Subject: Spraying drone for our rental fleet

Hello,

We rent farm machinery to small growers and want a battery crop-spraying drone that carries 20 litres (20 kg) of liquid. We would take 100 a year. Our customers get an hour's instruction and treat equipment roughly, so expect landings at up to three times its take-off weight.

It travels in a van rack, standing on its own feet, in a bay 700 mm wide, 950 mm long and 820 mm high. One person must be able to pack it and set it up without tools, and it must refuse to start if that was done badly. Two people lift it, so no more than 35 kg with its battery and an empty tank.

It has to use the packs we already own: 14 cells, 20 Ah, 151 x 190 x 118 mm, 6.3 kg, with a handle on top and two 14 mm contacts at 36 mm centres in a recess underneath. One pack must see a full tank sprayed, in 5 minutes at most. Growers fly 2.5 m above the crop in lanes 3.5 m apart and expect an even dose. If one motor stops, the aircraft must still come down under control.

Everything gets wet with chemicals and is hosed down after each job (IPX5). The tank must drain fully, and a blocked strainer must be cleared by hand with liquid still in the tank. Our workshop needs to change damaged pieces one at a time.

The price should stay under 15,000 euros without packs. The builder is a small machine shop with a few fitters. At our numbers it can pay for seven moulds at most.

Please tell us what you propose.

Regards,
Fleet purchasing

---

## What 20 litres asks of the aircraft

I budget 28.8 kg with the pack. A first sum of the pieces runs nearer 31 kg, so I size for 31 + 20 = 51 kg, or 500 N: 125 N at each of four corners. A landing at three times weight puts 375 N on each leg.

## Choosing a shape that survives a stopped motor and fits the rack

| Question | Chosen | Alternative | Why it loses |
|---|---|---|---|
| Rotors | Four arms, two rotors back to back on each | Four single rotors | One stopped motor leaves a corner with no lift |
| | | Eight single arms | Eight hinges and locks to make, and eight folded arms crowd out the tank |
| Folding | Arms hang straight down | Arms swing level along the sides | Front and rear arms cross, and each rotor pair is 185 mm deep, so they would need two levels |
| Lock | Threaded sleeve | Over-centre clip | A clip needs adjusting as it wears; a screw takes up its own play |
| Tubes and plates | Aluminium | Carbon | Four carbon tubes would save about 0.4 kg of 51; the price aim decides |

The hinges stand 594 mm above the floor. An arm reaches 562 mm past its hinge, lamp included, so it hangs 31 mm clear. Its blades fold upward along it. The inner tips end at 368 mm, below the 391 mm level where the tank reaches full width; much longer blades would stand beside it with under 6 mm to spare. That gives 640 mm propellers.

## Lift, torque and current

By blade-element estimate, a pair lifts 126 N at 4,410 rpm and 224 N at 5,800. Four pairs give 896 N, 1.8 times the weight.

Hover takes 2.1 N m a motor against 2.7 rated; full thrust takes 3.8 against a short-term 3.9. The motors drive directly: 140 rpm/V x 51.8 V gives 7,250 rpm unloaded against 5,800, so no gearbox is needed. Each has two 6900 bearings with a static rating of about 1.27 kN; even a quarter of that, a cautious limit for an axial load, is more than twice the 112 N that a rotor averages at full thrust.

Hover current is 8 x 2.1 N m x 462 rad/s / 0.83 / 51.8 V = 180 A, assuming 83% efficiency.

With one motor stopped, its partner leaves the shared wake and gives at least 112 N. The opposite corner drops to match and the other two rise to 138 N: 500 N in all. The survivor then runs above its rated torque, so this is for landing only.

## An arm that locks without play

The pivot lies 26 mm under the tube's axis. Thrust lifts the tube into a half-round threaded stub on the frame, and the other half of the thread is on the arm. Four turns of a three-start sleeve with a 12 mm lead close it over both halves until it tightens on the stub's collar. A ball plunger keeps it there. Wet gloves would slip on a smooth sleeve, so twelve flutes, 1 mm deep, run along it. An inductive switch sees the sleeve only in its last 15 degrees of turn, and a dead supply or broken lead reads as unlocked.

At full thrust the bending moment at the stub's end is 224 N x 383 mm = 86 N m. The 30 x 2 mm tube has a section modulus of 1,155 mm³, so it sees 74 MPa against a yield of about 276. The hinge pin carries 224 x 383 / 131 = 655 N.

The fork stands between two 2.5 mm plates, 69.5 mm apart between mid-planes. About 110 N m reaches them as 1.6 kN of push and pull, which a single plate would have to bear in bending.

An 80 N gas spring passes centre as the arm rises. It gives 80 x 0.159 = 13 N m when open, against about 10 N m of arm weight, so one person can let go and turn the sleeve.

## Legs outside the folded arms

Two bent hoops, joined by crossbars, stand around the hanging arms. The worst place is the bolt hole at the knee: 375 N x 159 mm over about 650 mm³ gives 92 MPa, ignoring what the closed hoop shares out. A 6 mm doubler carries each leg's load to its hinge fork.

## Tank and spray

The tank hangs under the frame. It is a cross in plan, notched for the arms, and holds about 24 litres to the brim. Moulded hangers hold it, and milled webs tie them to both plates, so side loads don't bend the lower plate.

A stop valve sits above the screw-off filter bowl, so the strainer comes out with the tank full. A second valve drains the tank. Two 2.4 L/min flood nozzles behind the rear knees spray into the rotors' wash: 20 / 4.8 = 4.2 minutes.

## Wiring in a wet bay

The bay stays open to spray, so the main boards are protected instead. The power board sits in a foam-sealed box, the front board and the nose's light board are potted, and the flight controller and radio are bought sealed.

The pack drops onto a floating socket. Its contacts would get wet in the open bay, so it squeezes a foam loop round the socket's pins from 3 mm to 2. At about 0.05 N/mm² the loop's 665 mm² push up with 33 N; the pack weighs 62 N, so the lid carries none of it. Without a pack the pins are bare, so the aircraft is hosed with one in. The loop also holds any water that drips inside it, so it is wiped dry before a pack goes in. Each speed controller has its own 12 AWG pair and signal lead inside the arm tube, looped over the hinge. Each motor also has two throttle paths, so no single signal lead or plug takes the throttle from two.

## How a machine shop makes it, 100 a year

| Pieces | Material | Process and what it asks of the shape |
|---|---|---|
| Plates, doublers, nozzle brackets | 6061-T6 | Laser; flat |
| Hub plates | 7075-T6 | Laser; pivots drilled in a jig |
| Forks, knuckles, pod halves, leg sockets, knees, webs | 6061-T6 | Milled; corner radii for the cutter |
| Lock stub; cradle and sleeve | 7075-T6; 6061-T6 | Threaded whole, then milled |
| Hinge pins, strut posts | Stainless 303 | Turned |
| Arm tubes; hoops and crossbars | 6061-T6 | Sawn and milled; bent soft at 50 mm radius, then hardened to T6 |
| Blades, two hands | PA6-GF30 | Injection moulded; 16 an aircraft repay two tools |
| Side covers | ASA | Injection moulded with draft; one tool serves both sides |
| Tank hangers | PA6-GF30 | Injection moulded; a slide forms the top |
| Tank | HDPE | Rotational moulding; rounded edges |
| Skid pads | Foam | Moulded round a core |
| Hood, chin, bezel, tail, lid, skirts, boxes | PA12 | Nylon powder printing; no tools |
| Tank bosses, neck, cap | HDPE | Turned; round, so the bosses and neck can be spin-welded |
| Nose glass, seals | Acrylic, foam, EPDM | Laser from sheet |

Motors, controllers, gas springs, pump, valves, filter, nozzles, sensors, socket and fasteners are bought.

## Building and repairing it

1. Forks, rails, doublers and stubs go on the lower plate, then the hoops, power box and front tray.
2. The tank is built with its valves, filter and pump and hung in place. Crossbars, power board, socket and knees follow.
3. The upper plate closes the frame.
4. Each arm is built on the bench, pinned in its fork and joined to its gas spring. Its leads are screwed down through the upper plate's window.
5. Spray lines and covers come last.

A pod half comes off with its motor and controller, and the motor unplugs there; a new controller's leads have to be drawn through the arm. With the covers off, an arm leaves after its leads, gas spring and one clipped pin.

## Check against the brief

- **Payload, 20 litres:** met; about 24 to the brim.
- **Folded size:** met; 611 of 700 wide, about 850 of 950 long over the nozzles, 732 of 820 high over the latch.
- **35 kg:** met on budget at 28.8 kg, and still at 31. To be weighed.
- **Existing pack:** met for size (the bay is 152 x 190.8 mm) and contact spacing. I assume a handle that folds flush within the 118 mm, a 25C current rating, a CAN link and, for the foam loop, a flat recess 35 mm deep, open at the pack's end with the contacts 13.5 mm in, which are to be checked on your packs.
- **One tank on one pack in 5 minutes:** spraying takes 4.2 minutes. At full hover current that is 180 x 4.2 / 60 = 12.6 Ah of 20. Flight use is to be tested.
- **3.5 m lanes:** to be tested. I estimate a 4 m working swath, even within 17% in lanes 4 m apart; the dose at 3.5 m is to be worked out first.
- **One motor stopped:** to be tested, and the survivor's heating worked out.
- **Landing at three times weight:** to be tested; only the tube is worked out here, for a level landing. Uneven landings, sockets, frame and tank hangers are to be worked out before release.
- **Setting up by hand:** met; an arm takes about 25 N at its rotor. **Refusing to start if badly set up:** missed, and the rest to be tested; a sleeve up to 15 degrees short of tight still reads as home. A sealed switch that closes only under the clamping force must replace the inductive one; its room in the stub is to be worked out. An unlatched lid needs a switch too.
- **IPX5:** missed at the plugs in the pods, which must become sealed ones, and the rest to be tested with a pack in; the power box's lead seals are doubtful, and glands must replace them if they leak. A bare light board and open pack contacts would miss it, so the board is potted and the contacts have their foam loop. Hosing without a pack stays open: the socket needs a cap.
- **Chemicals:** not shown. Oil-based products swell EPDM, so the seals must suit what your growers spray: which products are they?
- **Changing pieces one at a time:** missed in part. Blades, motors and covers come off singly, but an arm tube is bonded to its fittings, and some of a hoop's screws lie under the power box and the front tray. Those screws must move clear of both, and the sockets and doublers be worked out again. Unbonded fittings would bring back play: would you take an arm tube and its fittings as one spare?
- **Draining:** missed; the tank's level floor can hold a puddle, so it must slope to the drain valve and be tested. **Strainer cleared with liquid aboard:** met.
- **Seven moulds:** met with six, or seven with the small form in which the light board is potted.
- **Price:** not costed; quotes must settle it before release. Aluminium tubes and plates, printed covers and the shared side-cover tool serve it.

Weak spots still open: the lamps hang 31 mm above rough ground when folded and must move off the arms' ends, and full thrust leaves almost no torque in reserve, so a thrust stand must prove the motors or stronger ones be fitted. The worst: a half-tight sleeve can work loose in flight. The flutes help a hand to tighten it, but only the switch that feels the clamping force can refuse it.

## No flying on half-tight sleeves

The model below still has the inductive switches and the covered hoop screws. Both hold up its release: moving the hoop screws also changes the lower plate, sockets and doublers, which can't wait until they are cut. The tank's level floor, the lamps on the arms' ends, the unsealed plugs in the pods and the missing lid switch and socket cap hold it up too.

design.py (build123d, millimetres) builds the pieces and their assembly, and ends with product, the parts list, where each made piece names the folder of its shop programs. Its other words: bodies: what moves as one, the first standing still; joins: how the copies of a body hold; joints: a tree, each at 0 in the pose drawn; stops: copies that meet at the end of a range; loops: pins that close a linkage; followers: pushed along until they touch; springs: their two ends; cables: drawn only; order: each copy with the way it comes from, and how far; show: about six seconds of the product at work; carries: the load of its use; yearly: how many are made in a year; spec: the ratings, loads, sizes and flows of such a product; drives: what moves each axis; tools: tool points with their payload; balances: it walks, flies, swims or balances. Part 1 of 5:

FILE: design.py
"""Folding coaxial crop sprayer with a 20 litre tank. Drawn folded, nose toward -y."""
import math
from collections import namedtuple
from functools import cache

from build123d import *


# Body pieces are drawn in aircraft coordinates. At a corner, x (called u) runs out along the diagonal and y (v) across it.
# Arm pieces are drawn as in flight: x along the tube from abreast of the hinge, z up.

# ---- Frame
CORNER_ANGLES = (-45, 45, 135, 225)
LEG_SIDES = (-1, 1, -1, 1)  # the side of each arm on which its leg and gas spring lie
PLATE = 2.5
DECK, ROOF = 581, 648  # top of the lower plate, underside of the upper one
BELLY, ROOF_TOP = DECK - PLATE, ROOF + PLATE
DECK_X, DECK_Y, TONGUE_X, TONGUE_Y = 201, 206, 60, -240
RAIL_X, RAIL_T, RAIL_L, RAIL_PITCH, RAIL_SCREW_X = 76, 10, 170, 154, 81.5
PITCH = {3: 0.5, 4: 0.7, 5: 0.8, 6: 1.0, 8: 1.25}  # ISO coarse threads
CLEAR = {3: 3.4, 4: 4.5, 5: 5.5, 6: 6.6}
CLINCH = {3: (4.2, 6.3, 1.5), 4: (5.4, 7.9, 2)}  # self-clinching nuts: hole, body, height

# ---- Hinge and lock
ARM_Z, HINGE_U, DROP, FOLD = 620, 224, 26, 90  # the pivot lies DROP under the level arm's axis
HINGE_Z = ARM_Z - DROP
FORK_BACK, FORK_FRONT, FORK_W, FORK_GAP, FORK_ROOF = 200, 299, 62, 42.2, 6
FORK_BRIDGE = 636  # underside of the bridge over the tube
FORK_SCREWS = [(u, v) for u in (208, 287) for v in (-26, 26)]
STUB_SCREWS, STUB_DOWELS = [(-26, 2), (-14, 22), (14, 22), (26, 2)], [(-25, 11), (25, 11)]  # across and above the arm's axis
DOWEL_D, DOWEL_SLOT = 3, 0.3  # one dowel locates the stub; the other clocks it in a slot, with this much room either way
SWITCH_H, SWITCH_GAP, SWITCH_THREAD, SWITCH_HEAD = 21.7, 0.5, (5, 0.5), 8  # it looks at the end of the sleeve, which is this gap away when home
SWITCH_U, SWITCH_SLOT = 274, (8, 10.5)  # where its lead comes up, and the slot for it in the fork
PIN_D, BUSH_D, BUSH_L = 10, 12, 10
KNUCKLE_W, KNUCKLE_H, KNUCKLE_END, LUG_R, KNUCKLE_SET, KNUCKLE_WAY, KNUCKLE_EASE = 40, 38, 50, 12, 34, 25, 1.5
ANGLE, ANGLE_T, BUFFER_D, BUFFER_H, BUFFER_Z = 40, 6, 20, 8, 552
BUFFER_SET = 1  # what the gas spring squeezes it by
ANGLE_U = HINGE_U + DROP - KNUCKLE_H / 2 - BUFFER_H + BUFFER_SET
LOCK_D, LOCK_PITCH, LOCK_STARTS, LOCK_GROOVE, LOCK_DEPTH, LOCK_PLAY = 40, 4, 3, 2.15, 1.5, 0.3  # square thread, right hand
LOCK_LEAD = LOCK_STARTS * LOCK_PITCH
LOCK_NECK, LOCK_SPLIT = 36.6, 5  # the thread's two halves part this far under the arm's axis
STUB_GROOVE = 2.5  # wider than the arm's, so that the two halves may stand 0.45 out of step either way
FLANGE_D, FLANGE_T, STUB_THREAD, STUB_END = 62, 6, 106, 131
LEDGE_D, LEDGE, CRADLE_THREAD, CRADLE_RING, CRADLE_END = 42, (83.5, 87.5), 93, 134, 160
COLLAR_END, COLLAR_FLAT, CRADLE_PIN = 88, 18.9, 67  # the stub's collar has a flat under the switch
SLEEVE_D, SLEEVE = 46, (136, 178)
LOCK_TURN = (SLEEVE[0] - COLLAR_END) / LOCK_LEAD * 360  # four turns, until it clamps on the stub's collar, which takes out the play
# A ball plunger in the stub clicks into notches in the sleeve's end and keeps it home with about 0.25 N m.
PLUNGER_R, PLUNGER_ANGLE, PLUNGER_FLAT, PLUNGER_END = 21.2, 127.5, 18.5, COLLAR_END - 0.1
PLUNGER_D, PLUNGER_L, PLUNGER_BALL, PLUNGER_STROKE = 5, 14, 3, 0.9
NOTCH_W, NOTCH_DEPTH, NOTCH_STEP, NOTCH_COUNT = 2.5, 0.5, 12, 5  # one of them meets the ball wherever the sleeve comes tight
FLUTE_D, FLUTE_DEPTH, FLUTE_COUNT, FLUTE_STOP = 8, 1, 12, 8  # a grip for wet gloves; they stop so far short of the end that the switch sees

# ---- Arm
TUBE_D, TUBE_WALL = 30, 2
CLAMP, GUARD, BLOCK_W, BLOCK_H, BLOCK_BEVEL = (183, 215), (397, 432), 40, 68, 1
EAR_X, EAR_IN, EAR_OUT, EAR_W, EAR_SCREWS = 163, 33, 40, 20, (192, 204)
LEAD_SLOT, LEAD_SLOT_W, LEAD_SLOT_R = (398, 430), 12, 5.5
STRUT_V, EYE_T, EYE_D, EYE_PIN = 46, 5.5, 11, 5
STRUT_TUBE, STRUT_ROD, STRUT_BODY, STRUT_L, STRUT_STROKE = 11, 5, 141, 255, 100
ROTOR_X = 514
POD_R, POD_H, POD_GAP, POD_NECK, POD_NECK_W, POD_SHELF, POD_STEP = 31, 36, 0.3, 60, 50, 18, 20
POD_ROOM, POD_FLOOR, POD_BACK, POD_FLANGE, POD_SET = 26, 6, 16.5, 6, -44
POD_SCREWS, POD_EAR = [(-36, 29.5), (0, 37.5)], (9, 5.5)  # all four stand outside motor and controller; the neck's ear at its root and round its screw
POD_WINDOW = (-46, 12)  # from here back, and so far from the split, the tube lies open
PHASE_X, PHASE_Z = 15, 23  # where the phase leads leave and enter the pod
TUBE_END = ROTOR_X - POD_BACK - 0.5
ESC_L, ESC_W, ESC_H, ESC_SCREWS = 39, 46, 17.5, [(-31, -19), (-31, 19)]
ESC_FRONT = -POD_STEP - 0.5
ESC_BACK = ESC_FRONT - ESC_L
ESC_LEAD_Z, ESC_NOTCH = 3.5, (4, 6, 4)  # where its potted leads leave it; the notch in its flanks: from the end, long, deep
BULLET_D, BULLET_L, BULLET_XS, BULLET_Z = 5.6, 20, (-7, 0, 7), 3.4  # the phase plugs lie at the pod's split
LAMP_PLUG, LAMP_PLUG_AT = (14, 6, 4.5), (4, 0, 14)
MOTOR_D, MOTOR_H, MOTOR_SEAT, MOTOR_PCD, MOTOR_SHAFT = 66, 32, 39, 32, 10
HUB_PCD, HUB_PILOT, HUB_D, HUB_T, HUB_END, PIVOT_Y = 18, 8, 27, 2.5, 17, 32
ROOT_T, ROOT_R, WASHER_T, BLADE_LEAN = 6.4, 11, 0.8, 2.4
PIVOT_D, PIVOT_L = 6, 12  # a shoulder screw to ISO 7379
ROOT_BORE, ROOT_OD, ROOT_L, ROOT_WALL, ROOT_CH = PIVOT_D, 8, 6, 1, 0.6  # the steel-backed bush in a blade's root
HUB_Z = POD_H + MOTOR_SEAT
HUB_GAP, HUB_BORE = ROOT_T + 2 * WASHER_T, HUB_PILOT + 0.1
BLADE_Z = HUB_Z + HUB_T + HUB_GAP / 2
# distance from the pivot, width, pitch angle, thickness, camber in per cent
# A coaxial pair lifts 126 N at 4,410 rpm (hover with a full tank, 2.1 N m a motor) and 224 N at 5,800 rpm (3.8 N m).
BLADE = [(8, 19, 0, 6.1, 0), (24, 22, 6, 6, 1), (50, 33, 16, 5.2, 4), (78, 39, 20, 4.3, 4.5), (104, 38, 18.5, 3.9, 4.5), (130, 35, 16, 3.6, 4.5), (156, 32, 14, 3.3, 4.5),
         (183, 28.5, 12.5, 3, 4.5), (210, 25, 11, 2.7, 4.5), (236, 21, 10, 2.4, 4.5), (262, 16, 9, 2, 4.5), (288, 10, 8, 1.6, 4.5)]
BLADE_EDGE = 0.9
LAMP_D, LAMP_H, LAMP_BORE, LAMP_FLOOR, LAMP_SCREW, LENS_D, LENS_H = 34, 8, 28, 1.5, 6.5, 22, 11  # both screws go into the upper pod half
BOARD_T, POWER_T = 1.6, 3.2

# ---- Landing gear
HOOP_X, HOOP_Y, HOOP_D, HOOP_WALL, BEND_R = 283, 395, 25, 2, 50
PAD_D, PAD_L, PAD_Y = 45, 118, 236
SKID_Z, SKID_Y, SHIN_Z, KNEE_Z, THIGH_Z, LEG_SLOPE = PAD_D / 2, 318, 104, 352, 407, 32
KNEE_U, LEG_V = (HOOP_X + HOOP_Y) / math.sqrt(2), (HOOP_Y - HOOP_X) / math.sqrt(2)
LEG_L, SOCKET_DEPTH, SOCKET_W, SOCKET_SCREWS = 282, 40, 32, (160, 195)
DOUBLER_T = 6  # under each corner, from the leg's socket to the fork
SOLE = BELLY - DOUBLER_T
BAR_D, BAR_WALL, BAR_Y, BAR_GAP = 20, 1.5, 320, 17
KNEE_D, KNEE_H, KNEE_L, KNEE_BLOCK, KNEE_T, KNEE_BOLT, KNEE_GAP = 32, 50, 54, 31, 16.5, 40, 0.3
POST_D, POST_L = 12, LEG_V - KNEE_T - STRUT_V - 3

# ---- Covers
WALL, SEAM, LEAN = 2.2, 0.4, math.tan(math.radians(1))  # moulded walls have one degree of draft
SPINE_X, SPINE_Z = 88, 709
SKIRT_Z, SEAM_Z, EAVE_Z, FLANK_X, END_Y = 575, 592, 658, 207, 212
SHOULDER_U, SHOULDER_SLOT, SHOULDER_ARCH, BAND_Y = 311, 46, ARM_Z + 2, 62
BLEND, RECESS_R, SADDLE_Y, SHOULDER_RIM = 2, 5, 58, (9, 1.8)  # the rim round a shoulder's end: wide, proud
GROOVE, LATCH_FIELD = (1.2, 0.8), 28  # the seams at the lid's ends and round the latch: wide, deep; and how far that one reaches back
COVER_LUGS = [(214, -110), (214, 110), (113, -219), (113, 219)]
SKIRT_SCREWS = [(192, -90), (192, 90), (134, -197), (134, 197)]
NOSE_Y, NOSE_FACE, NOSE_LOW, NOSE_TOP, NOSE_SEAM = -297, -314, 386, 648, 598
GASKET_T, GASKET_SEAT, GASKET_BAND = 3, 2, (9, 13.5)  # foam in a rebate, inboard of the screws
NOSE_MID = (NOSE_LOW + NOSE_TOP) / 2
NOSE_LUG, NOSE_LUG_W = (SPINE_X + 7, -280), 26
BEZEL_SCREWS = [(s * 81.5, NOSE_MID + z) for s in (-1, 1) for z in (-72, 0, 72)] + [(s * 36, NOSE_MID + z) for s in (-1, 1) for z in (-124, 124)]
CHIN_SCREWS = [(-48, -226), (48, -226)]
CHIN_DRAIN_D, CHIN_DRAINS = 6, [(-50, -288), (50, -288)]  # spray and rinsing water from the deck leave through the chin's floor
GLASS_W, GLASS_H, GLASS_R, GLASS_T, BEZEL_WEB = 148, 228, 18, 2, 3
CAMERA_AT, CAMERA_D, OVAL_AT, OVAL, RADAR_AT, RADAR = (-33, 587), 48, (0, 483), (64, 22), (0, 427), (39, 37)
SENSOR_Y, SENSOR_PITCH, NOSE_LED_PITCH = NOSE_FACE + GLASS_T + BEZEL_WEB + 8, 60, 36
BROW_Y, LID_FRONT, LID_BACK, LID_LOW, TAIL_BROW, TAIL_Y, TAIL_Z = -152, -116, 96, 684, 134, 222, 662
LID_KNUCKLE, LID_TONGUE, LID_REACH, LID_OPEN = 4, 76, 20, 100  # the hinge's tongue reaches into the hood
LID_PIN_Y, LID_PIN_Z = LID_FRONT - LID_REACH + LID_KNUCKLE, SPINE_Z - LID_KNUCKLE
LID_RIM, GUTTER_Y, GUTTER = 6, 89.5, (4.5, 8.5, 11)  # under the lid's rear seam: its front edge, and the depths of lip, floor and underside
POST_XY = [(s * 75, y) for y in (-135, 114) for s in (-1, 1)]
POST_H = 40
CORD_D, CORD_EYE, CORD_FOOT = 2, (RAIL_SCREW_X, 0, 687), (RAIL_SCREW_X, 84)  # the lid's stay
LATCH_Y, LATCH_W, LATCH_H, LATCH_TRAVEL, LATCH_GUIDE, SPRING_L = 106, 56, 23, 6, 11, 16

# ---- Tank and spray circuit
# height, half width, half length, corner cut, reach of the side wings, their half width
TANK = [(298, 60, 140, 24, 84, 45), (391, 105, 240, 35, 175, 55), (474, 105, 240, 35, 175, 55), (502, 105, 224, 35, 175, 55), (540, 92, 198, 30, 148, 52)]
TANK_INSET = [(1, 0.52), (0.3, 1), (-0.2, 1), (-0.25, 1), (-1, 0.58)]  # how far each level of the inside lies higher and further in, in walls
TANK_LOW, TANK_TOP, TANK_X, TANK_WALL, TANK_R = TANK[0][0], TANK[-1][0], TANK[1][4], 3, 10
FILLER_Y, FILLER_D, FILLER_HOLE, FILLER_THREAD, FILLER_H, SPOUT_Z = 280, 80, 86, 92, 20, 526
TANK_BEADS = (-140, 0, 140)
CATCH_Z, CATCH = 432, (60, 44, 20)  # the pocket in each flank that a hanger's lug enters
LUG_PLAY, HANGER_SLOT = 0.8, 2  # the hangers slide this far either way to suit the moulded tank
STEADY, STEADY_Y, STEADY_SCREW, TANK_PAD_T = (70, 18), 170, 22, 10  # two foam pads keep the tank from rocking on the lugs
STEADY_Z = TANK_TOP + 0.7 * TANK_PAD_T
HANGER_X, HANGER_XS, HANGER_Y = 202, (152, 188), 28
HANGER_SCREWS = [(x, y) for x in HANGER_XS for y in (-HANGER_Y, HANGER_Y)]
WEB_X, WEB_T, WEB_FOOT, WEB_COLUMN = sum(HANGER_XS) / 2, 10, (52, 8), (20, 12)  # foot: long, high; column: wide below, above
SUMP_AT, DRAIN_AT, BOSS_D, BOSS_H, BOSS_HOLE, BOSS_BORE = (-30, 100), (30, 100), 40, 14, 28, 19.25  # the tank's two outlets
BASKET_SEAT, BASKET_DEPTH = (74, 2.5), 50  # the bore under the ledge in the filler neck, and how deep the ledge lies
VALVE_L, VALVE_MALE, VALVE_BALL, VALVE_BORE, VALVE_NECK = 48, 10.5, 14, 10, 18.6
VALVE_Z = TANK_LOW - BOSS_H + VALVE_MALE - VALVE_L / 2
FILTER_D, FILTER_L, FILTER_HEAD, FILTER_PORT, BOWL_THREAD, SCREEN = 48, 98, 32, 21, (42, 2, 12), (22, 27)  # thread: diameter, pitch, length
FILTER_Z = VALVE_Z - VALVE_L / 2
PUMP_BOSS_D, PUMP_BOSS_H, PUMP_PCD = 80, 12, 66
PUMP_Z, PUMP_D, PUMP_FLANGE, PUMP_HEAD, PUMP_MOTOR, PUMP_PORT, OUTLET_Y = TANK_LOW - PUMP_BOSS_H, 52, 4, 30, 56, 17, 40
METER_L, HOSE_BORE, HOSE_WALL, HOSE_R, HOSE_X = 38, 10, 2, 40, -120
LINE_D, LINE_BORE, LINE_R, TEE_Y, TEE_ARM, TEE_GRIP, TIE_X = 8, 6, 30, 345, 20, 15, 135  # the pressure lines run behind the rear crossbar
FEED_Y, FEED_Z = 135, 325  # the feed line rises along the tank's floor from here to this height
# A 130 degree flood nozzle behind each rear knee sprays into the wash of the rotors over it. The fans lie across the track, clear of the legs, and lean outward.
# Coarse drops (500 um) from 2.5 m up put 90% of the liquid within 2.3 m of the track in still air; lanes 4 m apart overlap to an even dose, within 17%.
NOZZLE_LEAN, BRACKET, BRACKET_T = 20, (-49, 9), 5
HOLDER, HOLDER_W, HOLDER_H, HOLDER_CUT, HOLDER_INLET, HOLDER_SCREW = (-31, -9), 30, 25.5, 11.5, 14, (-26, 10)
G8, G4, G2 = (9.728, 0.907), (13.157, 1.337), (20.955, 1.814)  # G1/8, G1/4 and G1/2 pipe threads

# ---- Electrics
BATTERY, BATTERY_Y, BATTERY_PAD = (151, 190, 118), -7, 2
HANDLE_W, HANDLE_L, HANDLE_T = 112, 48, 10
GUIDE_W, GUIDE_T, GUIDE_TOP, GUIDE_PLAY, GUIDE_SCREW = 136, 4, 664, 0.4, (58, 4.5)
GUIDE_Y = BATTERY[1] / 2 + GUIDE_PLAY
BOARD_Z = DECK + 10
FOOT_D, FOOT_H, FOOT_X, BOX_WALL = 9, 8.5, 42, 2  # feet of the power box and the front tray, screwed from below
BOX_X, BOX_FRONT, BOX_BACK, BOX_END, BOX_FLOOR, BOX_RIM, BOX_TOP = 69, 97.5, 205.5, 3, 585, 615, 632  # its front and back walls are BOX_END thick
BOX_GASKET_T, BOX_GAP, BOX_EAR, BOX_WINDOW = 3, 2, 6, (27, 601, 611)  # foam, the gap that it is squeezed to, the lid's ears; the window for the socket's tabs
SEAL_T, SEAL_H, SEAL_GRIP = 10, 17.5, 0.5  # two foam strips in each side wall are squeezed by a quarter round the leads
POWER_BOARD, POWER_Y, POWER_HOLES = (104, 100), (BOX_FRONT + BOX_BACK) / 2, [(x, y) for x in (-46, 46) for y in (-37, 37)]
POWER_TOP = BOARD_Z + POWER_T
TERMINAL, TERMINAL_X, TERMINAL_YS = (9, 7), 33, (-43, -31.5, -20, -8.5, 8.5, 20, 31.5, 43)  # press-fit, M4; plus and minus take turns
MAIN, MAIN_X, MAIN_Y = (20, 16), 15, 20.5  # press-fit, M8
PRESS_HOLE, PRESS_PIN, PRESS_PITCH = 1.5, 1.13, 2.54  # square pins, 1.6 over their corners, which bite into the holes' plating
TERMINAL_PINS = [(j * PRESS_PITCH, k * PRESS_PITCH) for j in (-1.5, -0.5, 0.5, 1.5) for k in (-1, 1)]
MAIN_PINS = [(j * PRESS_PITCH, k * PRESS_PITCH) for j in range(-3, 4) for k in range(-3, 4)]
LUG_L, LUG_D, LUG_PALM, LEAD_D = 18, 5.6, 1.4, 4.5
LEAD_Z = POWER_TOP + TERMINAL[1] + LUG_D / 2
BRAID_L, BRAID_W, BRAID_T, BRAID_END, BRAID_BOW = 60, 20, 5, 11, 5
BRAID_Y, BRAID_Z = POWER_Y + MAIN_Y - BRAID_L, POWER_TOP + MAIN[1]
TRUNK_X, PACK_PLUG_Y, HEADER, HEADER_PEG = 14, -14, (11, 4), (5.82, 3)  # Micro-Fit headers: their mouths lie so far out and up, their pegs so far out and so thick
DOCK, DOCK_PLAY, DOCK_GAP, DOCK_EAR, DOCK_TAB_T = (76, 34, 35), 1.5, 2, (46, 16, 5), 8  # the pack ends DOCK_GAP over it; ears: from the middle, wide, thick
DOCK_PIN, DOCK_PIN_X, FLOAT_D, FLOAT_FLANGE = (14, 24), 18, 10, (13, 2)  # rubber bushes let it follow the pack by 1 mm
DOCK_GASKET_T, DOCK_SEAT = 8, 6
PIN_SEAL = (33, 13, 4, 3)  # half its length and width, its band, and its height before the pack squeezes it by a third
DOCK_Y = BOX_FRONT - DOCK_SEAT - DOCK[1] / 2
BATTERY_PAD_X, BATTERY_PAD_W = 64, 16
FRONT_BOARD, FRONT_Y, FRONT_HOLES = (132, 84), -159, [(x, y) for x in (-61, 61) for y in (-37, 37)]
TRAY_FLOOR, TRAY_PLAY, POTTING_TOP = 586, 1.5, BOARD_Z + BOARD_T + 4
ARM_NAMES, SIDE_PLUG_X, SIDE_PLUG_PITCH, END_PLUG_Y, PLUG_H = ["front right", "rear right", "rear left", "front left"], 58, 10.5, 34, 6
SIDE_PLUGS = {s: [(end, lead) for end in ("rear", "front") for lead in ("switch", *("lower", "upper")[::s])] for s in (1, -1)}
FRONT_PLUGS = {**{name: (x, -END_PLUG_Y) for name, x in {"radar": -46, "camera": -36, "pilot A": -22.5, "pilot C": -8, "pilot B": 8, "pilot D": 22.5, "light": 36, "terrain": 46}.items()},
               **{name: (x, END_PLUG_Y) for name, x in {"pump": -46, "meter": -36, "trunk B": -24, "trunk A": 24, "radio": 40}.items()},
               **{f"{end} {side} {lead}": (s * SIDE_PLUG_X, (k - 2.5) * SIDE_PLUG_PITCH) for side, s in (("right", 1), ("left", -1)) for k, (end, lead) in enumerate(SIDE_PLUGS[s])}}
NOSE_BOARD = (72, 20)
LIGHT_POTTING = (24, 12, 4, 3)  # half its width and height, and its depth behind and before the board
PILOT_Y, PILOT_HOLES = -172, [(x, y) for x in (-36, 36) for y in (-16, 16)]
ANTENNA_X, RADIO_AT, GROMMET_U, GROMMET_D = 116, (165, -75), 172, 16
AERIAL, AERIAL_AT = (12, 70, 1.5), [(SPINE_X - WALL, -272, 475), (0, TAIL_Y - WALL, 620)]  # inside the plastic chin and tail, clear of plates and tank
TERRAIN, TERRAIN_Y = (48, 30, 14), -270  # it looks down through the chin's floor

CUT, KEEP = Mode.SUBTRACT, Mode.INTERSECT
X, Y, Z = Vector(1, 0, 0), Vector(0, 1, 0), Vector(0, 0, 1)
Bore = namedtuple("Bore", "at along d depth kind pitch sink", defaults=("drill", None, 0))  # kind: drill, ream, tap (blind) or nut (tapped through)


# ---------------------------------------------------------------- sketches and features that pieces share
def shape(points, wall=0, r=0):
    """A polygon, drawn in by a wall, its corners rounded."""
    area = sum(a[0] * b[1] - a[1] * b[0] for a, b in zip(points, [*points[1:], points[0]]))
    with BuildSketch(mode=Mode.PRIVATE) as sketch:
        Polygon(*(points if area > 0 else points[::-1]), align=None)
        if wall:
            offset(amount=-wall, kind=Kind.INTERSECTION)
        if r:
            fillet(sketch.vertices(), r)
    return sketch.sketch


def oblong(x0, x1, y0, y1, r=0):
    return shape([(x0, y0), (x1, y0), (x1, y1), (x0, y1)], r=r)


def figure(kind, *sizes):
    with BuildSketch(mode=Mode.PRIVATE) as sketch:
        kind(*sizes)
    return sketch.sketch


def hexagon(flats):
    return figure(RegularPolygon, flats / 2, 6, False)


def blended(sketch, r):
    """An outline with its inside corners filled, for a cutter."""
    return offset(offset(sketch, r, mode=Mode.PRIVATE), -r, mode=Mode.PRIVATE)


def both(half):
    """Half an outline, and its mirror image across the second axis."""
    return [*half, *[(-a, b) for a, b in reversed(half)]]


def drafted(half, z0, z1):
    """A moulded width, given at z0, that narrows toward z1."""
    return both([(half, z0), (half - abs(z1 - z0) * LEAN, z1)])


def all_round(quarter):
    return both([*[(a, -b) for a, b in reversed(quarter)], *quarter])


def diagonal(u, v):
    return (u - v) / math.sqrt(2), (u + v) / math.sqrt(2)


def circle_of(d, count=4, start=45):
    return [(d / 2 * math.cos(a), d / 2 * math.sin(a)) for a in (math.radians(start + 360 * k / count) for k in range(count))]


def along_x(sketch, x0, x1, mode=Mode.ADD):
    extrude(Plane.YZ.offset(x0) * sketch, x1 - x0, dir=X, mode=mode)


def along_y(sketch, y0, y1, mode=Mode.ADD):
    extrude(Plane.XZ.offset(-y0) * sketch, y1 - y0, dir=Y, mode=mode)


def along_z(sketch, z0, z1, mode=Mode.ADD):
    extrude(Plane.XY.offset(z0) * sketch, z1 - z0, dir=Z, mode=mode)


def block(x0, x1, y0, y1, z0, z1, mode=Mode.ADD, r=0):
    along_z(oblong(x0, x1, y0, y1, r), z0, z1, mode)


def rod(d, at, along, length, mode=Mode.ADD):
    with Locations(Plane(at, z_dir=along)):
        Cylinder(d / 2, length, align=(Align.CENTER, Align.CENTER, Align.MIN), mode=mode)


def turned(profile, mode=Mode.ADD):
    """A section of (diameter, z) points, revolved about z."""
    revolve(Plane.XZ * shape([(d / 2, z) for d, z in profile]), Axis.Z, mode=mode)


def drilled(bores):
    """Threads are plain at their major diameter; under a blind one the tap drill runs on."""
    for b in bores:
        rod(b.d, b.at, b.along, b.depth, CUT)
        if b.sink:
            with Locations(Plane(b.at, z_dir=b.along)):
                Cone(b.sink / 2, 0, b.sink / 2, align=(Align.CENTER, Align.CENTER, Align.MIN), mode=CUT)
        if b.kind == "tap":
            pitch = b.pitch or PITCH[b.d]
            rod(b.d - pitch, b.at, b.along, b.depth + 3 * pitch, CUT)


def lock_groove(d0, d1, z0, z1, phase=0, width=LOCK_GROOVE):
    """Cuts the lock thread's grooves between two diameters; on +x one lies at phase and every pitch from there."""
    path = Edge.make_helix(LOCK_LEAD, LOCK_LEAD, (d0 + d1) / 4)
    section = (Plane.XZ * oblong(d0 / 2, d1 / 2, -width / 2, width / 2)).face()
    turn = Solid.sweep(section, path, is_frenet=True)
    for k in range(math.floor(z0 / LOCK_PITCH) - LOCK_STARTS - bool(phase), math.ceil(z1 / LOCK_PITCH) + 1):
        add(Pos(0, 0, k * LOCK_PITCH + phase) * turn, mode=CUT)


def polar(r, angle):
    return circle_of(2 * r, 1, angle)[0]


def bent_tube(points, d, wall, r):
    with BuildPart(mode=Mode.PRIVATE) as tube:
        with BuildLine() as path:
            FilletPolyline(*points, radius=r)
        with BuildSketch(Plane(points[0], z_dir=Vector(points[1]) - Vector(points[0]))):
            Circle(d / 2)
            Circle(d / 2 - wall, mode=CUT)
        sweep(path=path.line)
    return tube.part


def at_corners(points):
    """Points given as (u, v) at one corner, at all four."""
    return [((Rot(0, 0, a) * Pos(u, v)).position.X, (Rot(0, 0, a) * Pos(u, v)).position.Y) for a in CORNER_ANGLES for u, v in points]


# ---------------------------------------------------------------- frame
RAIL_XY = [(s * RAIL_SCREW_X, s * e * RAIL_PITCH / 2 + BATTERY_Y) for s in (1, -1) for e in (-1, 1)]
SOCKET_XY = [at_corners([(u, side * LEG_V)])[i] for i, side in enumerate(LEG_SIDES) for u in SOCKET_SCREWS]
HANGER_XY = [(s * x, s * y) for s in (1, -1) for x, y in HANGER_SCREWS]
SKIRT_XY = [(s * x, s * y) for s in (1, -1) for x, y in SKIRT_SCREWS]
WEB_XY = [(s * WEB_X, s * y) for s in (1, -1) for y in (-HANGER_Y, HANGER_Y)]
BOX_FEET, TRAY_FEET = ([(s * FOOT_X, middle + e * reach) for e in (-1, 1) for s in (-1, 1)] for middle, reach in ((POWER_Y, 45.5), (FRONT_Y, 36)))
BOX_SCREWS = [(s * (BOX_X + FOOT_D / 2 - 1), y) for y in (BOX_FRONT + FOOT_D / 2, BOX_BACK - FOOT_D / 2) for s in (-1, 1)]
DOCK_XY = [(s * DOCK_EAR[0], DOCK_Y) for s in (-1, 1)]
GUIDE_XY = [(s * GUIDE_SCREW[0], BATTERY_Y + e * (GUIDE_Y + GUIDE_SCREW[1])) for e in (1, -1) for s in (-1, 1)]
STEADY_XY = [(s * STEADY_SCREW, e * STEADY_Y) for e in (1, -1) for s in (-1, 1)]
PILOT_XY = [(x, PILOT_Y + y) for x, y in PILOT_HOLES]
GROMMET_XY = at_corners([(GROMMET_U, 0)])[2]
LOWER_NUTS = [Bore((x, y, PLATE), -Z, CLINCH[4][0], PLATE) for x, y in SKIRT_XY + DOCK_XY]
UPPER_NUTS = [Bore((x, y, PLATE), -Z, CLINCH[d][0], PLATE) for d, spots in ((4, POST_XY), (3, PILOT_XY)) for x, y in spots]


@cache
def make_lower_plate():
    prong, slot, root = FORK_W / 2 + 4, FORK_GAP / 2 + 0.4, HINGE_U - 6
    corner = [(DECK_X * math.sqrt(2) - prong, -prong), (FORK_FRONT, -prong), (FORK_FRONT, -slot), (root, -slot), (root, slot), (FORK_FRONT, slot), (FORK_FRONT, prong), (DECK_Y * math.sqrt(2) - prong, prong)]
    with BuildPart() as plate:
        with BuildSketch():
            add(shape(all_round([diagonal(*p) for p in corner]), r=2.5))
            add(oblong(-TONGUE_X, TONGUE_X, TONGUE_Y, 0, 6))
            with Locations(*HANGER_XY):
                SlotCenterToCenter(2 * HANGER_SLOT, CLEAR[5], mode=CUT)
            for d, spots in ((CLEAR[5], at_corners(FORK_SCREWS)), (CLEAR[4], RAIL_XY), (CLEAR[6], SOCKET_XY), (4, CHIN_SCREWS + GUIDE_XY + STEADY_XY + BOX_FEET + TRAY_FEET), (GROMMET_D, [GROMMET_XY])):
                with Locations(*spots):
                    Circle(d / 2, mode=CUT)
        extrude(amount=PLATE)
        drilled(LOWER_NUTS)
    return plate.part


@cache
def make_upper_plate():
    prong, side, end, well = FORK_W / 2, DECK_X - 11, DECK_Y - 2, GUIDE_Y + GUIDE_T + 0.3
    corner = [(side * math.sqrt(2) - prong, -prong), (FORK_FRONT - 1, -prong), (FORK_FRONT - 1, prong), (end * math.sqrt(2) - prong, prong)]
    with BuildPart() as plate:
        with BuildSketch():
            add(shape(all_round([(140, 55), (side, 105), *[diagonal(*p) for p in corner]]), r=4))
            add(oblong(-RAIL_X - 4, RAIL_X + 4, 0, DECK_Y + 3, 4))
            for y in (-HANGER_Y, HANGER_Y):  # tongues over the hanger webs, which slide with the hangers
                add(oblong(-WEB_X - 11, WEB_X + 11, y - 11, y + 11, 4))
            with Locations(*WEB_XY):
                SlotCenterToCenter(2 * HANGER_SLOT, CLEAR[5], mode=CUT)
            add(oblong(-RAIL_X, RAIL_X, BATTERY_Y - well, BATTERY_Y + well, 5), mode=CUT)  # its ends back the battery's guides
            with Locations((0, POWER_Y)):  # a driver reaches every terminal through it
                RectangleRounded(POWER_BOARD[0] + 2, POWER_BOARD[1] - 2, 5, mode=CUT)
            for d, spots in ((CLEAR[5], at_corners(FORK_SCREWS)), (CLEAR[4], RAIL_XY), (7, BOX_SCREWS + [(x, y) for x, y in HANGER_XY if abs(x) < WEB_X]), (CORD_D + 1.4, [CORD_FOOT]), (22, at_corners([(SWITCH_U, 0)])), (40, at_corners([(168, 0)]))):
                with Locations(*spots):
                    Circle(d / 2, mode=CUT)
        extrude(amount=PLATE)
        drilled(UPPER_NUTS)
    return plate.part


RAIL_TAPS = [Bore((RAIL_SCREW_X - RAIL_X, e * RAIL_PITCH / 2, z), way, 4, 10, "tap") for e in (-1, 1) for z, way in ((0, Z), (ROOF - DECK, -Z))]


@cache
def make_rail():
    with BuildPart() as rail:
        block(0, RAIL_T, -RAIL_L / 2, RAIL_L / 2, 0, ROOF - DECK)
        for y0, y1 in ((-70, -4), (4, 70)):
            along_x(oblong(y0, y1, 7, ROOF - DECK - 7, 10), 0, RAIL_T, CUT)
        drilled(RAIL_TAPS)
    return rail.part


WEB_HOLES = [*[Bore((x - WEB_X, 0, WEB_FOOT[1]), -Z, CLEAR[5], WEB_FOOT[1]) for x in HANGER_XS], Bore((0, 0, ROOF - DECK), -Z, 5, 12, "tap")]


@cache
def make_hanger_web():
    """Stands on two of a hanger's screws and ties them to the upper plate: 1 g sideways on the full tank gives it 33 MPa at most, and the plates no bending."""
    (length, high), (root, top) = WEB_FOOT, WEB_COLUMN
    with BuildPart() as web:
        along_y(blended(shape(both([(length / 2, 0), (length / 2, high), (root / 2, high), (top / 2, ROOF - DECK)])), 3.2), -WEB_T / 2, WEB_T / 2)
        drilled(WEB_HOLES)
    return web.part


FORK_TAPS = [*[Bore((u, v, z), way, 5, 13, "tap") for u, v in FORK_SCREWS for z, way in ((DECK, Z), (ROOF, -Z))], *[Bore((FORK_FRONT, v, ARM_Z + h), -X, 5, 11, "tap") for v, h in STUB_SCREWS]]
FORK_DOWELS = [Bore((FORK_FRONT, v, ARM_Z + h), -X, DOWEL_D, 6, "ream") for v, h in STUB_DOWELS]
FORK_PIVOT = Bore((HINGE_U, FORK_W / 2, HINGE_Z), -Y, PIN_D, FORK_W, "ream")


@cache
def make_fork():
    with BuildPart() as fork:
        block(FORK_BACK, FORK_FRONT, -FORK_W / 2, FORK_W / 2, DECK, ROOF)
        block(FORK_BACK, FORK_FRONT, -FORK_GAP / 2, FORK_GAP / 2, DECK, FORK_BRIDGE, CUT)
        block(FORK_BACK - 20, FORK_FRONT - 16, -FORK_GAP / 2, FORK_GAP / 2, DECK, ROOF - FORK_ROOF, CUT, r=10.5)
        along_y(oblong(HINGE_U + 15, FORK_FRONT - 20, DECK + 9, FORK_BRIDGE - 2, 11), -FORK_W / 2, FORK_W / 2, CUT)
        wide, deep = SWITCH_SLOT
        block(SWITCH_U - wide, FORK_FRONT + wide, -wide / 2, wide / 2, ROOF - deep, ROOF, CUT, r=3.2)
        drilled([*FORK_TAPS, *FORK_DOWELS, FORK_PIVOT])
    return fork.part


# The lock's pieces lie along z, at their distances from the hinge; their +x is the arm's underside.
STUB_FOOT, STUB_BORE, STUB_MOUTH = FORK_FRONT - HINGE_U, TUBE_D + 0.2, TUBE_D + 0.4
STUB_SEAT = STUB_FOOT + FLANGE_T
STUB_PROFILE = [(FLANGE_D, STUB_FOOT), (FLANGE_D, STUB_SEAT), (LEDGE_D, STUB_SEAT), (LEDGE_D, COLLAR_END), (LOCK_NECK, COLLAR_END), (LOCK_NECK, STUB_THREAD), (LOCK_D, STUB_THREAD), (LOCK_D, STUB_END - 1), (LOCK_D - 2, STUB_END)]
STUB_SLOT, STUB_LOCATOR = [Bore((-h, v, STUB_FOOT), Z, DOWEL_D, FLANGE_T, "ream") for v, h in STUB_DOWELS]
STUB_HOLES = [*[Bore((-h, v, STUB_FOOT), Z, CLEAR[5], FLANGE_T) for v, h in STUB_SCREWS],
              Bore((-SWITCH_H, 0, STUB_FOOT), Z, SWITCH_THREAD[0], FLANGE_T, "nut", SWITCH_THREAD[1]), Bore((*polar(PLUNGER_R, PLUNGER_ANGLE), STUB_FOOT), Z, PLUNGER_D, FLANGE_T, "nut")]


@cache
def make_stub():
    with BuildPart() as stub:
        turned([(STUB_BORE, STUB_FOOT), *STUB_PROFILE, (STUB_BORE, STUB_END)])
        lock_groove(LOCK_D - 2 * LOCK_DEPTH, LOCK_D + 1, STUB_THREAD, STUB_END, width=STUB_GROOVE)
        block(-FLANGE_D, -COLLAR_FLAT, -FLANGE_D, FLANGE_D, STUB_SEAT, COLLAR_END, CUT)
        along_z(oblong(PLUNGER_FLAT, FLANGE_D, -FLANGE_D, FLANGE_D).rotate(Axis.Z, PLUNGER_ANGLE), STUB_SEAT, COLLAR_END, CUT)
        block(LOCK_SPLIT, FLANGE_D, -FLANGE_D, FLANGE_D, STUB_FOOT, STUB_END, CUT)
        block(0, FLANGE_D, -STUB_MOUTH / 2, STUB_MOUTH / 2, STUB_FOOT, STUB_END, CUT)  # the tube rises into it
        drilled([*STUB_HOLES, STUB_LOCATOR])
        along_z(Pos(*STUB_SLOT.at[:2]) * figure(SlotCenterToCenter, 2 * DOWEL_SLOT, DOWEL_D, 90), STUB_FOOT, STUB_SEAT, CUT)
    return stub.part


@cache
def make_doubler():
    """Carries a leg's load to the fork, so that the tubes give before the frame does. z = 0 is its middle; it is turned over for the other hand."""
    back, heel, front, half, edge = SOCKET_SCREWS[0] - 9, ANGLE_U - ANGLE, HINGE_U - 7, FORK_W / 2 + 4, DECK_Y * math.sqrt(2)
    near, far = LEG_V - SOCKET_W / 2, LEG_V + SOCKET_W / 2
    with BuildPart() as doubler:
        with BuildSketch():
            add(shape([(heel, -half), (front, -half), (front, edge - front), (edge - far, far), (back, far), (back, near), (heel, 14)], r=4))
            for d, spots in ((CLEAR[5], FORK_SCREWS[:2]), (CLEAR[6], [(u, LEG_V) for u in SOCKET_SCREWS])):
                with Locations(*spots):
                    Circle(d / 2, mode=CUT)
        extrude(amount=DOUBLER_T / 2, both=True)
    return doubler.part


ANGLE_HOLES = [Bore((u - ANGLE_U, v, 0), -Z, CLEAR[5], ANGLE_T) for u, v in FORK_SCREWS[:2]]
ANGLE_L = FORK_W + 4


@cache
def make_stop_angle():
    with BuildPart() as angle:
        along_y(shape([(0, 0), (-ANGLE, 0), (-ANGLE, -ANGLE_T), (-ANGLE_T, -ANGLE_T), (-ANGLE_T, -ANGLE), (0, -ANGLE)]), -ANGLE_L / 2, ANGLE_L / 2)
        drilled(ANGLE_HOLES)
    return angle.part


PIN_SHANK, PIN_HEAD, PIN_CLIP = PIN_D - 0.04, (15, 3), (8, FORK_W + 0.2, 1.1)  # groove for DIN 6799 8
PIN_L = FORK_W + 3.5


@cache
def make_hinge_pin():
    with BuildPart() as pin:
        turned([(0, -PIN_HEAD[1]), (PIN_HEAD[0], -PIN_HEAD[1]), (PIN_HEAD[0], 0), (PIN_SHANK, 0), (PIN_SHANK, PIN_L - 0.8), (PIN_SHANK - 1.6, PIN_L), (0, PIN_L)])
        d, z, w = PIN_CLIP
        turned([(d, z), (PIN_D, z), (PIN_D, z + w), (d, z + w)], CUT)
    return pin.part


# ---------------------------------------------------------------- arm
KNUCKLE_PIVOT = Bore((0, KNUCKLE_W / 2, -DROP), -Y, BUSH_D, KNUCKLE_W, "ream")
SEAT_D, TUBE_PIN_HOLE = TUBE_D + 0.2, 3.1  # both with their bond line
KNUCKLE_PINS = [Bore((KNUCKLE_SET, s * KNUCKLE_W / 2, 0), -s * Y, TUBE_PIN_HOLE, 8) for s in (-1, 1)]


@cache
def make_knuckle():
    with BuildPart() as knuckle:
        with BuildSketch(Plane.XZ) as side:
            add(oblong(-LUG_R, KNUCKLE_END, -KNUCKLE_H / 2, KNUCKLE_H / 2))
            add(oblong(-LUG_R, LUG_R, -DROP, 0))
            with Locations((0, -DROP)):
                Circle(LUG_R)
            fillet(side.vertices().sort_by_distance((LUG_R, -KNUCKLE_H / 2))[0], 6.5)
        extrude(amount=KNUCKLE_W / 2, both=True)
        rod(SEAT_D, (-LUG_R + 3, 0, 0), X, KNUCKLE_END + LUG_R, CUT)
        drilled([Bore((-LUG_R, 0, 0), X, KNUCKLE_WAY, 3, sink=KNUCKLE_WAY + 2 * KNUCKLE_EASE)])  # the tube stops on this lip; the leads bend over its eased edge
        drilled([KNUCKLE_PIVOT, *KNUCKLE_PINS])
    return knuckle.part


TUBE_START = -LUG_R + 3
BLOCK_SETS = [sum(CLAMP) / 2, sum(GUARD) / 2]
TUBE_HOLES = [*[Bore((x, s * TUBE_D / 2, 0), -s * Y, TUBE_PIN_HOLE, 5) for x in (KNUCKLE_SET, *BLOCK_SETS) for s in (-1, 1)],
              *[Bore((ROTOR_X + POD_SET, 0, s * TUBE_D / 2), -s * Z, 3.2, 5) for s in (-1, 1)], Bore((CRADLE_PIN, 0, -TUBE_D / 2), Z, TUBE_PIN_HOLE, 5)]


@cache
def make_arm_tube():
    with BuildPart() as tube:
        rod(TUBE_D, (TUBE_START, 0, 0), X, TUBE_END - TUBE_START)
        rod(TUBE_D - 2 * TUBE_WALL, (TUBE_START, 0, 0), X, TUBE_END - TUBE_START, CUT)
        block(*LEAD_SLOT, -LEAD_SLOT_W / 2, LEAD_SLOT_W / 2, -TUBE_D, TUBE_D, CUT, r=LEAD_SLOT_R)  # the controllers' leads come out here
        drilled(TUBE_HOLES)
    return tube.part


CRADLE_PROFILE = [(LOCK_NECK, KNUCKLE_END), (LOCK_NECK, LEDGE[0]), (LEDGE_D, LEDGE[0]), (LEDGE_D, LEDGE[1]), (LOCK_NECK, LEDGE[1]), (LOCK_NECK, CRADLE_THREAD), (LOCK_D, CRADLE_THREAD), (LOCK_D, CRADLE_END - 1), (LOCK_D - 2, CRADLE_END)]
CRADLE_SPLIT = LOCK_SPLIT + 0.4
CRADLE_HOLE = Bore((LOCK_NECK / 2, 0, CRADLE_PIN), -X, TUBE_PIN_HOLE, 5)  # a pin keys it to the tube


@cache
def make_cradle():
    with BuildPart() as cradle:
        turned([(SEAT_D, CRADLE_THREAD), *CRADLE_PROFILE[6:], (SEAT_D, CRADLE_END)])
        lock_groove(LOCK_D - 2 * LOCK_DEPTH, LOCK_D + 1, CRADLE_THREAD, CRADLE_END)
        turned([(SEAT_D, KNUCKLE_END), *CRADLE_PROFILE[:6], (SEAT_D, CRADLE_THREAD)])
        block(-LEDGE_D, CRADLE_SPLIT, -LEDGE_D, LEDGE_D, KNUCKLE_END, CRADLE_RING, CUT)  # the stub takes this half's place
        drilled([CRADLE_HOLE])
    return cradle.part


SLEEVE_BORE = LOCK_D - 2 * LOCK_DEPTH + LOCK_PLAY
SLEEVE_PROFILE = [(SLEEVE_D - 0.8, SLEEVE[0]), (SLEEVE_D, SLEEVE[0] + 0.4), (SLEEVE_D, SLEEVE[1] - 0.8), (SLEEVE_D - 1.6, SLEEVE[1])]
BLUNT, BLUNT_STARTS, BLUNT_SPAN = 1.4, (-30, 63), 27  # the thread's thin ends are milled away, so deep, from these angles and so far


def blunt_starts(angle):
    r = (LOCK_D + LOCK_PLAY) / 2 + 0.1 - 5
    with BuildSketch(mode=Mode.PRIVATE) as slots:
        with PolarLocations(0, LOCK_STARTS):
            SlotArc(Edge.make_circle(r, start_angle=angle, end_angle=angle + BLUNT_SPAN), 10)
    return slots.sketch


def sleeve_notches():
    with BuildSketch(mode=Mode.PRIVATE) as notches:
        with PolarLocations(PLUNGER_R + 2, NOTCH_COUNT, PLUNGER_ANGLE - NOTCH_STEP * (NOTCH_COUNT - 1) / 2, NOTCH_STEP * NOTCH_COUNT):
            SlotCenterToCenter(4, NOTCH_W)
    return notches.sketch


@cache
def make_sleeve():
    with BuildPart() as sleeve:
        turned([(SLEEVE_BORE, SLEEVE[0]), *SLEEVE_PROFILE, (SLEEVE_BORE, SLEEVE[1])])
        for x, y in circle_of(SLEEVE_D + FLUTE_D - 2 * FLUTE_DEPTH, FLUTE_COUNT):
            rod(FLUTE_D, (x, y, SLEEVE[0] + FLUTE_STOP), Z, SLEEVE[1] - SLEEVE[0], CUT)
        lock_groove(SLEEVE_BORE - 1, LOCK_D + LOCK_PLAY, *SLEEVE, LOCK_PITCH / 2)
        for angle, z in zip(BLUNT_STARTS, (SLEEVE[0], SLEEVE[1] - BLUNT)):
            along_z(blunt_starts(angle), z, z + BLUNT, CUT)
        along_z(sleeve_notches(), SLEEVE[0], SLEEVE[0] + NOTCH_DEPTH, CUT)
    return sleeve.part


def block_pins(span):
    return [Bore((sum(span) / 2, s * BLOCK_W / 2, 0), -s * Y, TUBE_PIN_HOLE, 8, sink=8) for s in (-1, 1)]


def arm_block(span, r, ends):
    """A block that is bonded on the tube, with a pin each side."""
    with BuildPart(mode=Mode.PRIVATE) as body:
        along_x(oblong(-BLOCK_W / 2, BLOCK_W / 2, -BLOCK_H / 2, BLOCK_H / 2, r), *span)
        chamfer(body.faces().filter_by(Axis.X).sort_by(Axis.X)[-ends:].edges(), BLOCK_BEVEL)
        drilled(block_pins(span))
    return body.part


EAR_SEAT, CLAMP_NECK = STRUT_V - 3, 39
CLAMP_TAPS = [Bore((x, s * BLOCK_W / 2, -DROP), -s * Y, 4, 10, "tap") for x in EAR_SCREWS for s in (-1, 1)]
CLAMP_POCKET = (-15, 15, 18.5, 30, 5.2)  # lightens it


@cache
def make_strut_clamp():
    with BuildPart() as clamp:
        add(arm_block(CLAMP, 3, 1))
        rod(CLAMP_NECK, (SLEEVE[1], 0, 0), X, CLAMP[0] - SLEEVE[1])
        rod(SEAT_D, (SLEEVE[1], 0, 0), X, CLAMP[1] - SLEEVE[1], CUT)
        along_x(oblong(*CLAMP_POCKET), CLAMP[0] + 4, CLAMP[1], CUT)
        drilled(CLAMP_TAPS)
    return clamp.part


EAR_HOLES = [*[Bore((x, 0, EAR_OUT), -Z, CLEAR[4], EAR_OUT - BLOCK_W / 2) for x in EAR_SCREWS], Bore((EAR_X, 0, EAR_SEAT), -Z, 4, EAR_SEAT - EAR_IN, "nut")]
EAR_WELLS = [Bore((x, 0, EAR_OUT), -Z, 8, 9) for x in EAR_SCREWS]


@cache
def make_strut_ear():
    """z runs out from the arm's middle plane."""
    with BuildPart() as ear:
        block(EAR_X - EAR_W / 2, CLAMP[1] - 2, -EAR_W / 2, EAR_W / 2, EAR_IN, EAR_OUT, r=8)
        block(EAR_SCREWS[0] - 6, EAR_SCREWS[1] + 6, -6, 6, BLOCK_W / 2, EAR_IN, r=5)
        rod(12, (EAR_X, 0, EAR_OUT), Z, EAR_SEAT - EAR_OUT)
        drilled(EAR_HOLES + EAR_WELLS)
    return ear.part


GUARD_WAY, GUARD_ROOF, STRAP_SLOT = GUARD[0] + 6, BLOCK_H / 2 - 2, (20, 4, 26)
GUARD_GROOVE = (17, 1.5, 2)  # from the middle, wide, deep


@cache
def make_lead_guard():
    length, width, z = STRAP_SLOT
    with BuildPart() as guard:
        add(arm_block(GUARD, 6, 2))
        rod(SEAT_D, (GUARD[0], 0, 0), X, GUARD[1] - GUARD[0], CUT)
        along_x(oblong(-LEAD_SLOT_W / 2, LEAD_SLOT_W / 2, -GUARD_ROOF, GUARD_ROOF, LEAD_SLOT_R), GUARD_WAY, GUARD[1], CUT)  # way of the leads
        for s in (-1, 1):
            along_x(Pos(0, s * z) * figure(SlotOverall, length, width), GUARD[0], GUARD[0] + width, CUT)  # slot for a blade strap
            y, wide, deep = GUARD_GROOVE
            block(GUARD[0], GUARD[0] + deep, s * y - wide / 2, s * y + wide / 2, -BLOCK_H, BLOCK_H, CUT)
    return guard.part


POD_TOP_HOLES = [*[Bore((x, y, POD_H), -Z, CLEAR[4], POD_FLOOR) for x, y in circle_of(MOTOR_PCD)],
                 *[bore for x, y in POD_SCREWS for bore in (Bore((x, y, POD_FLANGE), -Z, CLEAR[4], POD_FLANGE), Bore((x, -y, POD_FLANGE), -Z, 4, POD_FLANGE, "nut"))],
                 *[Bore((x, y, POD_SHELF), -Z, 3, 8, "tap") for x, y in ESC_SCREWS], Bore((POD_SET, 0, POD_SHELF), -Z, 3, 6, "nut"),
                 Bore((0, 0, POD_H), -Z, 16, POD_FLOOR), Bore((PHASE_X, 0, POD_H), -Z, 9, POD_FLOOR)]
POD_END_HOLES = [*[Bore((POD_R, s * LAMP_SCREW, LAMP_SCREW), -X, 3, POD_R - POD_ROOM + 2, "nut") for s in (-1, 1)], Bore((-POD_STEP, 0, PHASE_Z), X, 9, POD_STEP - POD_BACK + 1)]
POD_NOTCH = (8, 3)  # for the lamp's lead
POD_GROOVES = [Bore((x, y, POD_H), -Z, 3, 26) for start in (60, 120) for x, y in circle_of(2 * POD_R, 2, start)]  # they run out at the motor's face

@cache
def make_pod_half():
    drum = figure(Circle, POD_R) + oblong(0, POD_R, -LAMP_D / 2, LAMP_D / 2, 2)
    neck = drum + oblong(-POD_NECK, 0, -POD_NECK_W / 2, POD_NECK_W / 2, 3)
    flanges = neck + shape([(x, s * y) for s in (1, -1) for x, y in [(-26, POD_R - 7), (-7, POD_R + 11.5), (7, POD_R + 11.5), (18, POD_R - 7)][::s]], r=3)
    (x, y), (root, rim) = POD_SCREWS[0], POD_EAR
    flanges += shape([(x + a, s * b) for s in (1, -1) for a, b in [(-root, POD_NECK_W / 2 - 1), (-rim, y + rim), (rim, y + rim), (root, POD_NECK_W / 2 - 1)][::s]], r=3)
    with BuildPart() as half:
        along_z(blended(flanges, 5.5), POD_GAP, POD_FLANGE)
        along_z(blended(neck, 5.5), POD_FLANGE, POD_H)
        block(-POD_NECK, -POD_STEP, -POD_R, POD_R, POD_SHELF, POD_H, CUT)  # shelf for the controller
        with BuildSketch(Plane.XY) as room:
            Circle(POD_ROOM)
            add(oblong(-POD_R, -POD_BACK, -POD_R, POD_R), mode=CUT)
            fillet(room.vertices().group_by(Axis.X)[0], 5.5)
        extrude(amount=POD_H - POD_FLOOR, mode=CUT)
        rod(TUBE_D, (-POD_NECK, 0, 0), X, POD_NECK - POD_BACK + 2, CUT)
        block(-POD_NECK, POD_WINDOW[0], -POD_R - 9, POD_R + 9, 0, POD_WINDOW[1], CUT)
        block(0, POD_R, -POD_NOTCH[0] / 2, POD_NOTCH[0] / 2, 0, POD_NOTCH[1], CUT)
        drilled(POD_TOP_HOLES + POD_END_HOLES + POD_GROOVES)
    return half.part


HUB_PIVOTS = [Bore((0, s * PIVOT_Y, HUB_T), -Z, PIVOT_D + 0.1, HUB_T) for s in (-1, 1)]
HUB_HOLES = [Bore((x, y, HUB_GAP), -Z, CLEAR[3], HUB_GAP) for x, y in circle_of(HUB_PCD)]


@cache
def make_hub_plate():
    with BuildPart() as plate:
        with BuildSketch():
            Circle(HUB_D / 2 + 1)
            SlotCenterToCenter(2 * PIVOT_Y, HUB_END, rotation=90)
            Circle(HUB_PILOT / 2 + 0.1, mode=CUT)
            with Locations(*circle_of(HUB_PCD)):
                Circle(CLEAR[3] / 2, mode=CUT)
            with Locations((0, -19.5), (0, 19.5)):
                SlotOverall(12, 3.5, rotation=90, mode=CUT)
        extrude(amount=HUB_T)
        drilled(HUB_PIVOTS)
    return plate.part


@cache
def make_hub_spacer():
    with BuildPart() as spacer:
        turned([(HUB_BORE, 0), (HUB_D, 0), (HUB_D, HUB_GAP), (HUB_BORE, HUB_GAP)])
        drilled(HUB_HOLES)
    return spacer.part


def blade_section(x, chord, angle, thick, camber, hand):
    """A cambered section. The leading edge lies toward +y for hand 1; both edges end in a narrow land."""
    slope, back, face = math.tan(math.radians(angle)), [], []
    for f, full in ((0, 0), (0.05, 0.5), (0.15, 0.86), (0.32, 1), (0.55, 0.84), (0.8, 0.44), (1, 0)):
        y = chord * (0.5 - f)
        mid, half = y * slope + 4 * camber / 100 * chord * f * (1 - f), (BLADE_EDGE + full * (thick - BLADE_EDGE)) / 2
        back.append(Vector(x, hand * y, mid + half))
        face.append(Vector(x, hand * y, mid - half))
    steps = [0, 0.08, 0.19, 0.35, 0.57, 0.8, 1]
    return Face(Wire([Edge.make_spline(back, parameters=steps), Edge.make_line(back[-1], face[-1]), Edge.make_spline(face, parameters=steps), Edge.make_line(face[0], back[0])]))


def blade(hand):
    with BuildPart() as part:
        loft([blade_section(*row, hand) for row in BLADE])
        with BuildSketch(mode=Mode.PRIVATE) as root:
            with Locations((2, 0)):
                RectangleRounded(2 * ROOT_R + 4, 2 * ROOT_R, ROOT_R - 1)
        extrude(root.sketch, ROOT_T / 2, both=True, taper=2)
        Cylinder(ROOT_OD / 2, ROOT_T, mode=CUT)
    return part.part


@cache
def make_blade_ccw():
    return blade(1)


@cache
def make_blade_cw():
    return blade(-1)


LAMP_BOARD_HOLES = [(-LAMP_SCREW, s * LAMP_SCREW) for s in (-1, 1)]
LAMP_HOLES = [Bore((x, y, LAMP_FLOOR), -Z, CLEAR[3], LAMP_FLOOR) for x, y in LAMP_BOARD_HOLES]
LAMP_OUTSIDE, LAMP_WAY = [(LAMP_D, 0), (LAMP_D, LAMP_H - 3), (LAMP_D - 3, LAMP_H)], 8
LAMP_STEP, LENS_RIM = LAMP_BORE - 2, 1.5


@cache
def make_lamp_cup():
    with BuildPart() as cup:
        turned([(LAMP_WAY, 0), *LAMP_OUTSIDE, (LAMP_BORE, LAMP_H), (LAMP_BORE, LAMP_H - LENS_RIM), (LAMP_STEP, LAMP_H - LENS_RIM), (LAMP_STEP, LAMP_FLOOR), (LAMP_WAY, LAMP_FLOOR)])
        drilled(LAMP_HOLES)
    return cup.part


LENS_PROFILE = [(LAMP_BORE - 0.1, 0), (LAMP_BORE - 0.1, LENS_RIM), (LENS_D, LENS_RIM), (LENS_D - 4, LENS_H - 4), (LENS_D - 14, LENS_H)]


@cache
def make_lamp_lens():
    with BuildPart() as lens:
        turned([(0, 0), *LENS_PROFILE, (0, LENS_H)])
    return lens.part


def bare_board(outline, holes, thick=BOARD_T):
    with BuildPart() as board:
        along_z(outline, 0, thick)
        for x, y in holes:
            rod(3.2, (x, y, 0), Z, thick, CUT)
    return board.part


LAMP_BOARD_D = LAMP_STEP - 0.4
NOSE_BOARD_HOLES = [(-SENSOR_PITCH / 2, 0), (SENSOR_PITCH / 2, 0)]


@cache
def make_lamp_board():
    return bare_board(Circle(LAMP_BOARD_D / 2), LAMP_BOARD_HOLES)


TERMINAL_XY, MAIN_XY = [(s * TERMINAL_X, y) for s in (1, -1) for y in TERMINAL_YS], [(s * MAIN_X, MAIN_Y) for s in (1, -1)]


@cache
def make_power_board():
    with BuildSketch() as outline:
        RectangleRounded(*POWER_BOARD, 3)
        for spots, pins in ((MAIN_XY, MAIN_PINS), (TERMINAL_XY, TERMINAL_PINS)):
            with Locations(*spots), Locations(*pins):
                Circle(PRESS_HOLE / 2, mode=CUT)
        out, peg = HEADER_PEG
        with Locations((TRUNK_X + out, 0), (-TRUNK_X - out, 0), (0, PACK_PLUG_Y - out)):
            Circle(peg / 2, mode=CUT)
    return bare_board(outline.sketch, POWER_HOLES, POWER_T)


def feet(spots):
    """They stand on the deck, and their screw holes end under a closed top."""
    for x, y in spots:
        rod(FOOT_D, (x, y, DECK), Z, FOOT_H)
        rod(2.8, (x, y, DECK), Z, FOOT_H - 1, CUT)


BOX_INSIDE = BOX_X - SEAL_T - 2 * BOX_WALL
BOX_LID_Z, SEAL_X, SEAL_L = BOX_RIM + BOX_GAP, BOX_X - BOX_WALL - SEAL_T / 2, BOX_BACK - BOX_FRONT - 2 * BOX_END
SEAL_YS = (0, *TERMINAL_YS)  # the trunk passes in the middle
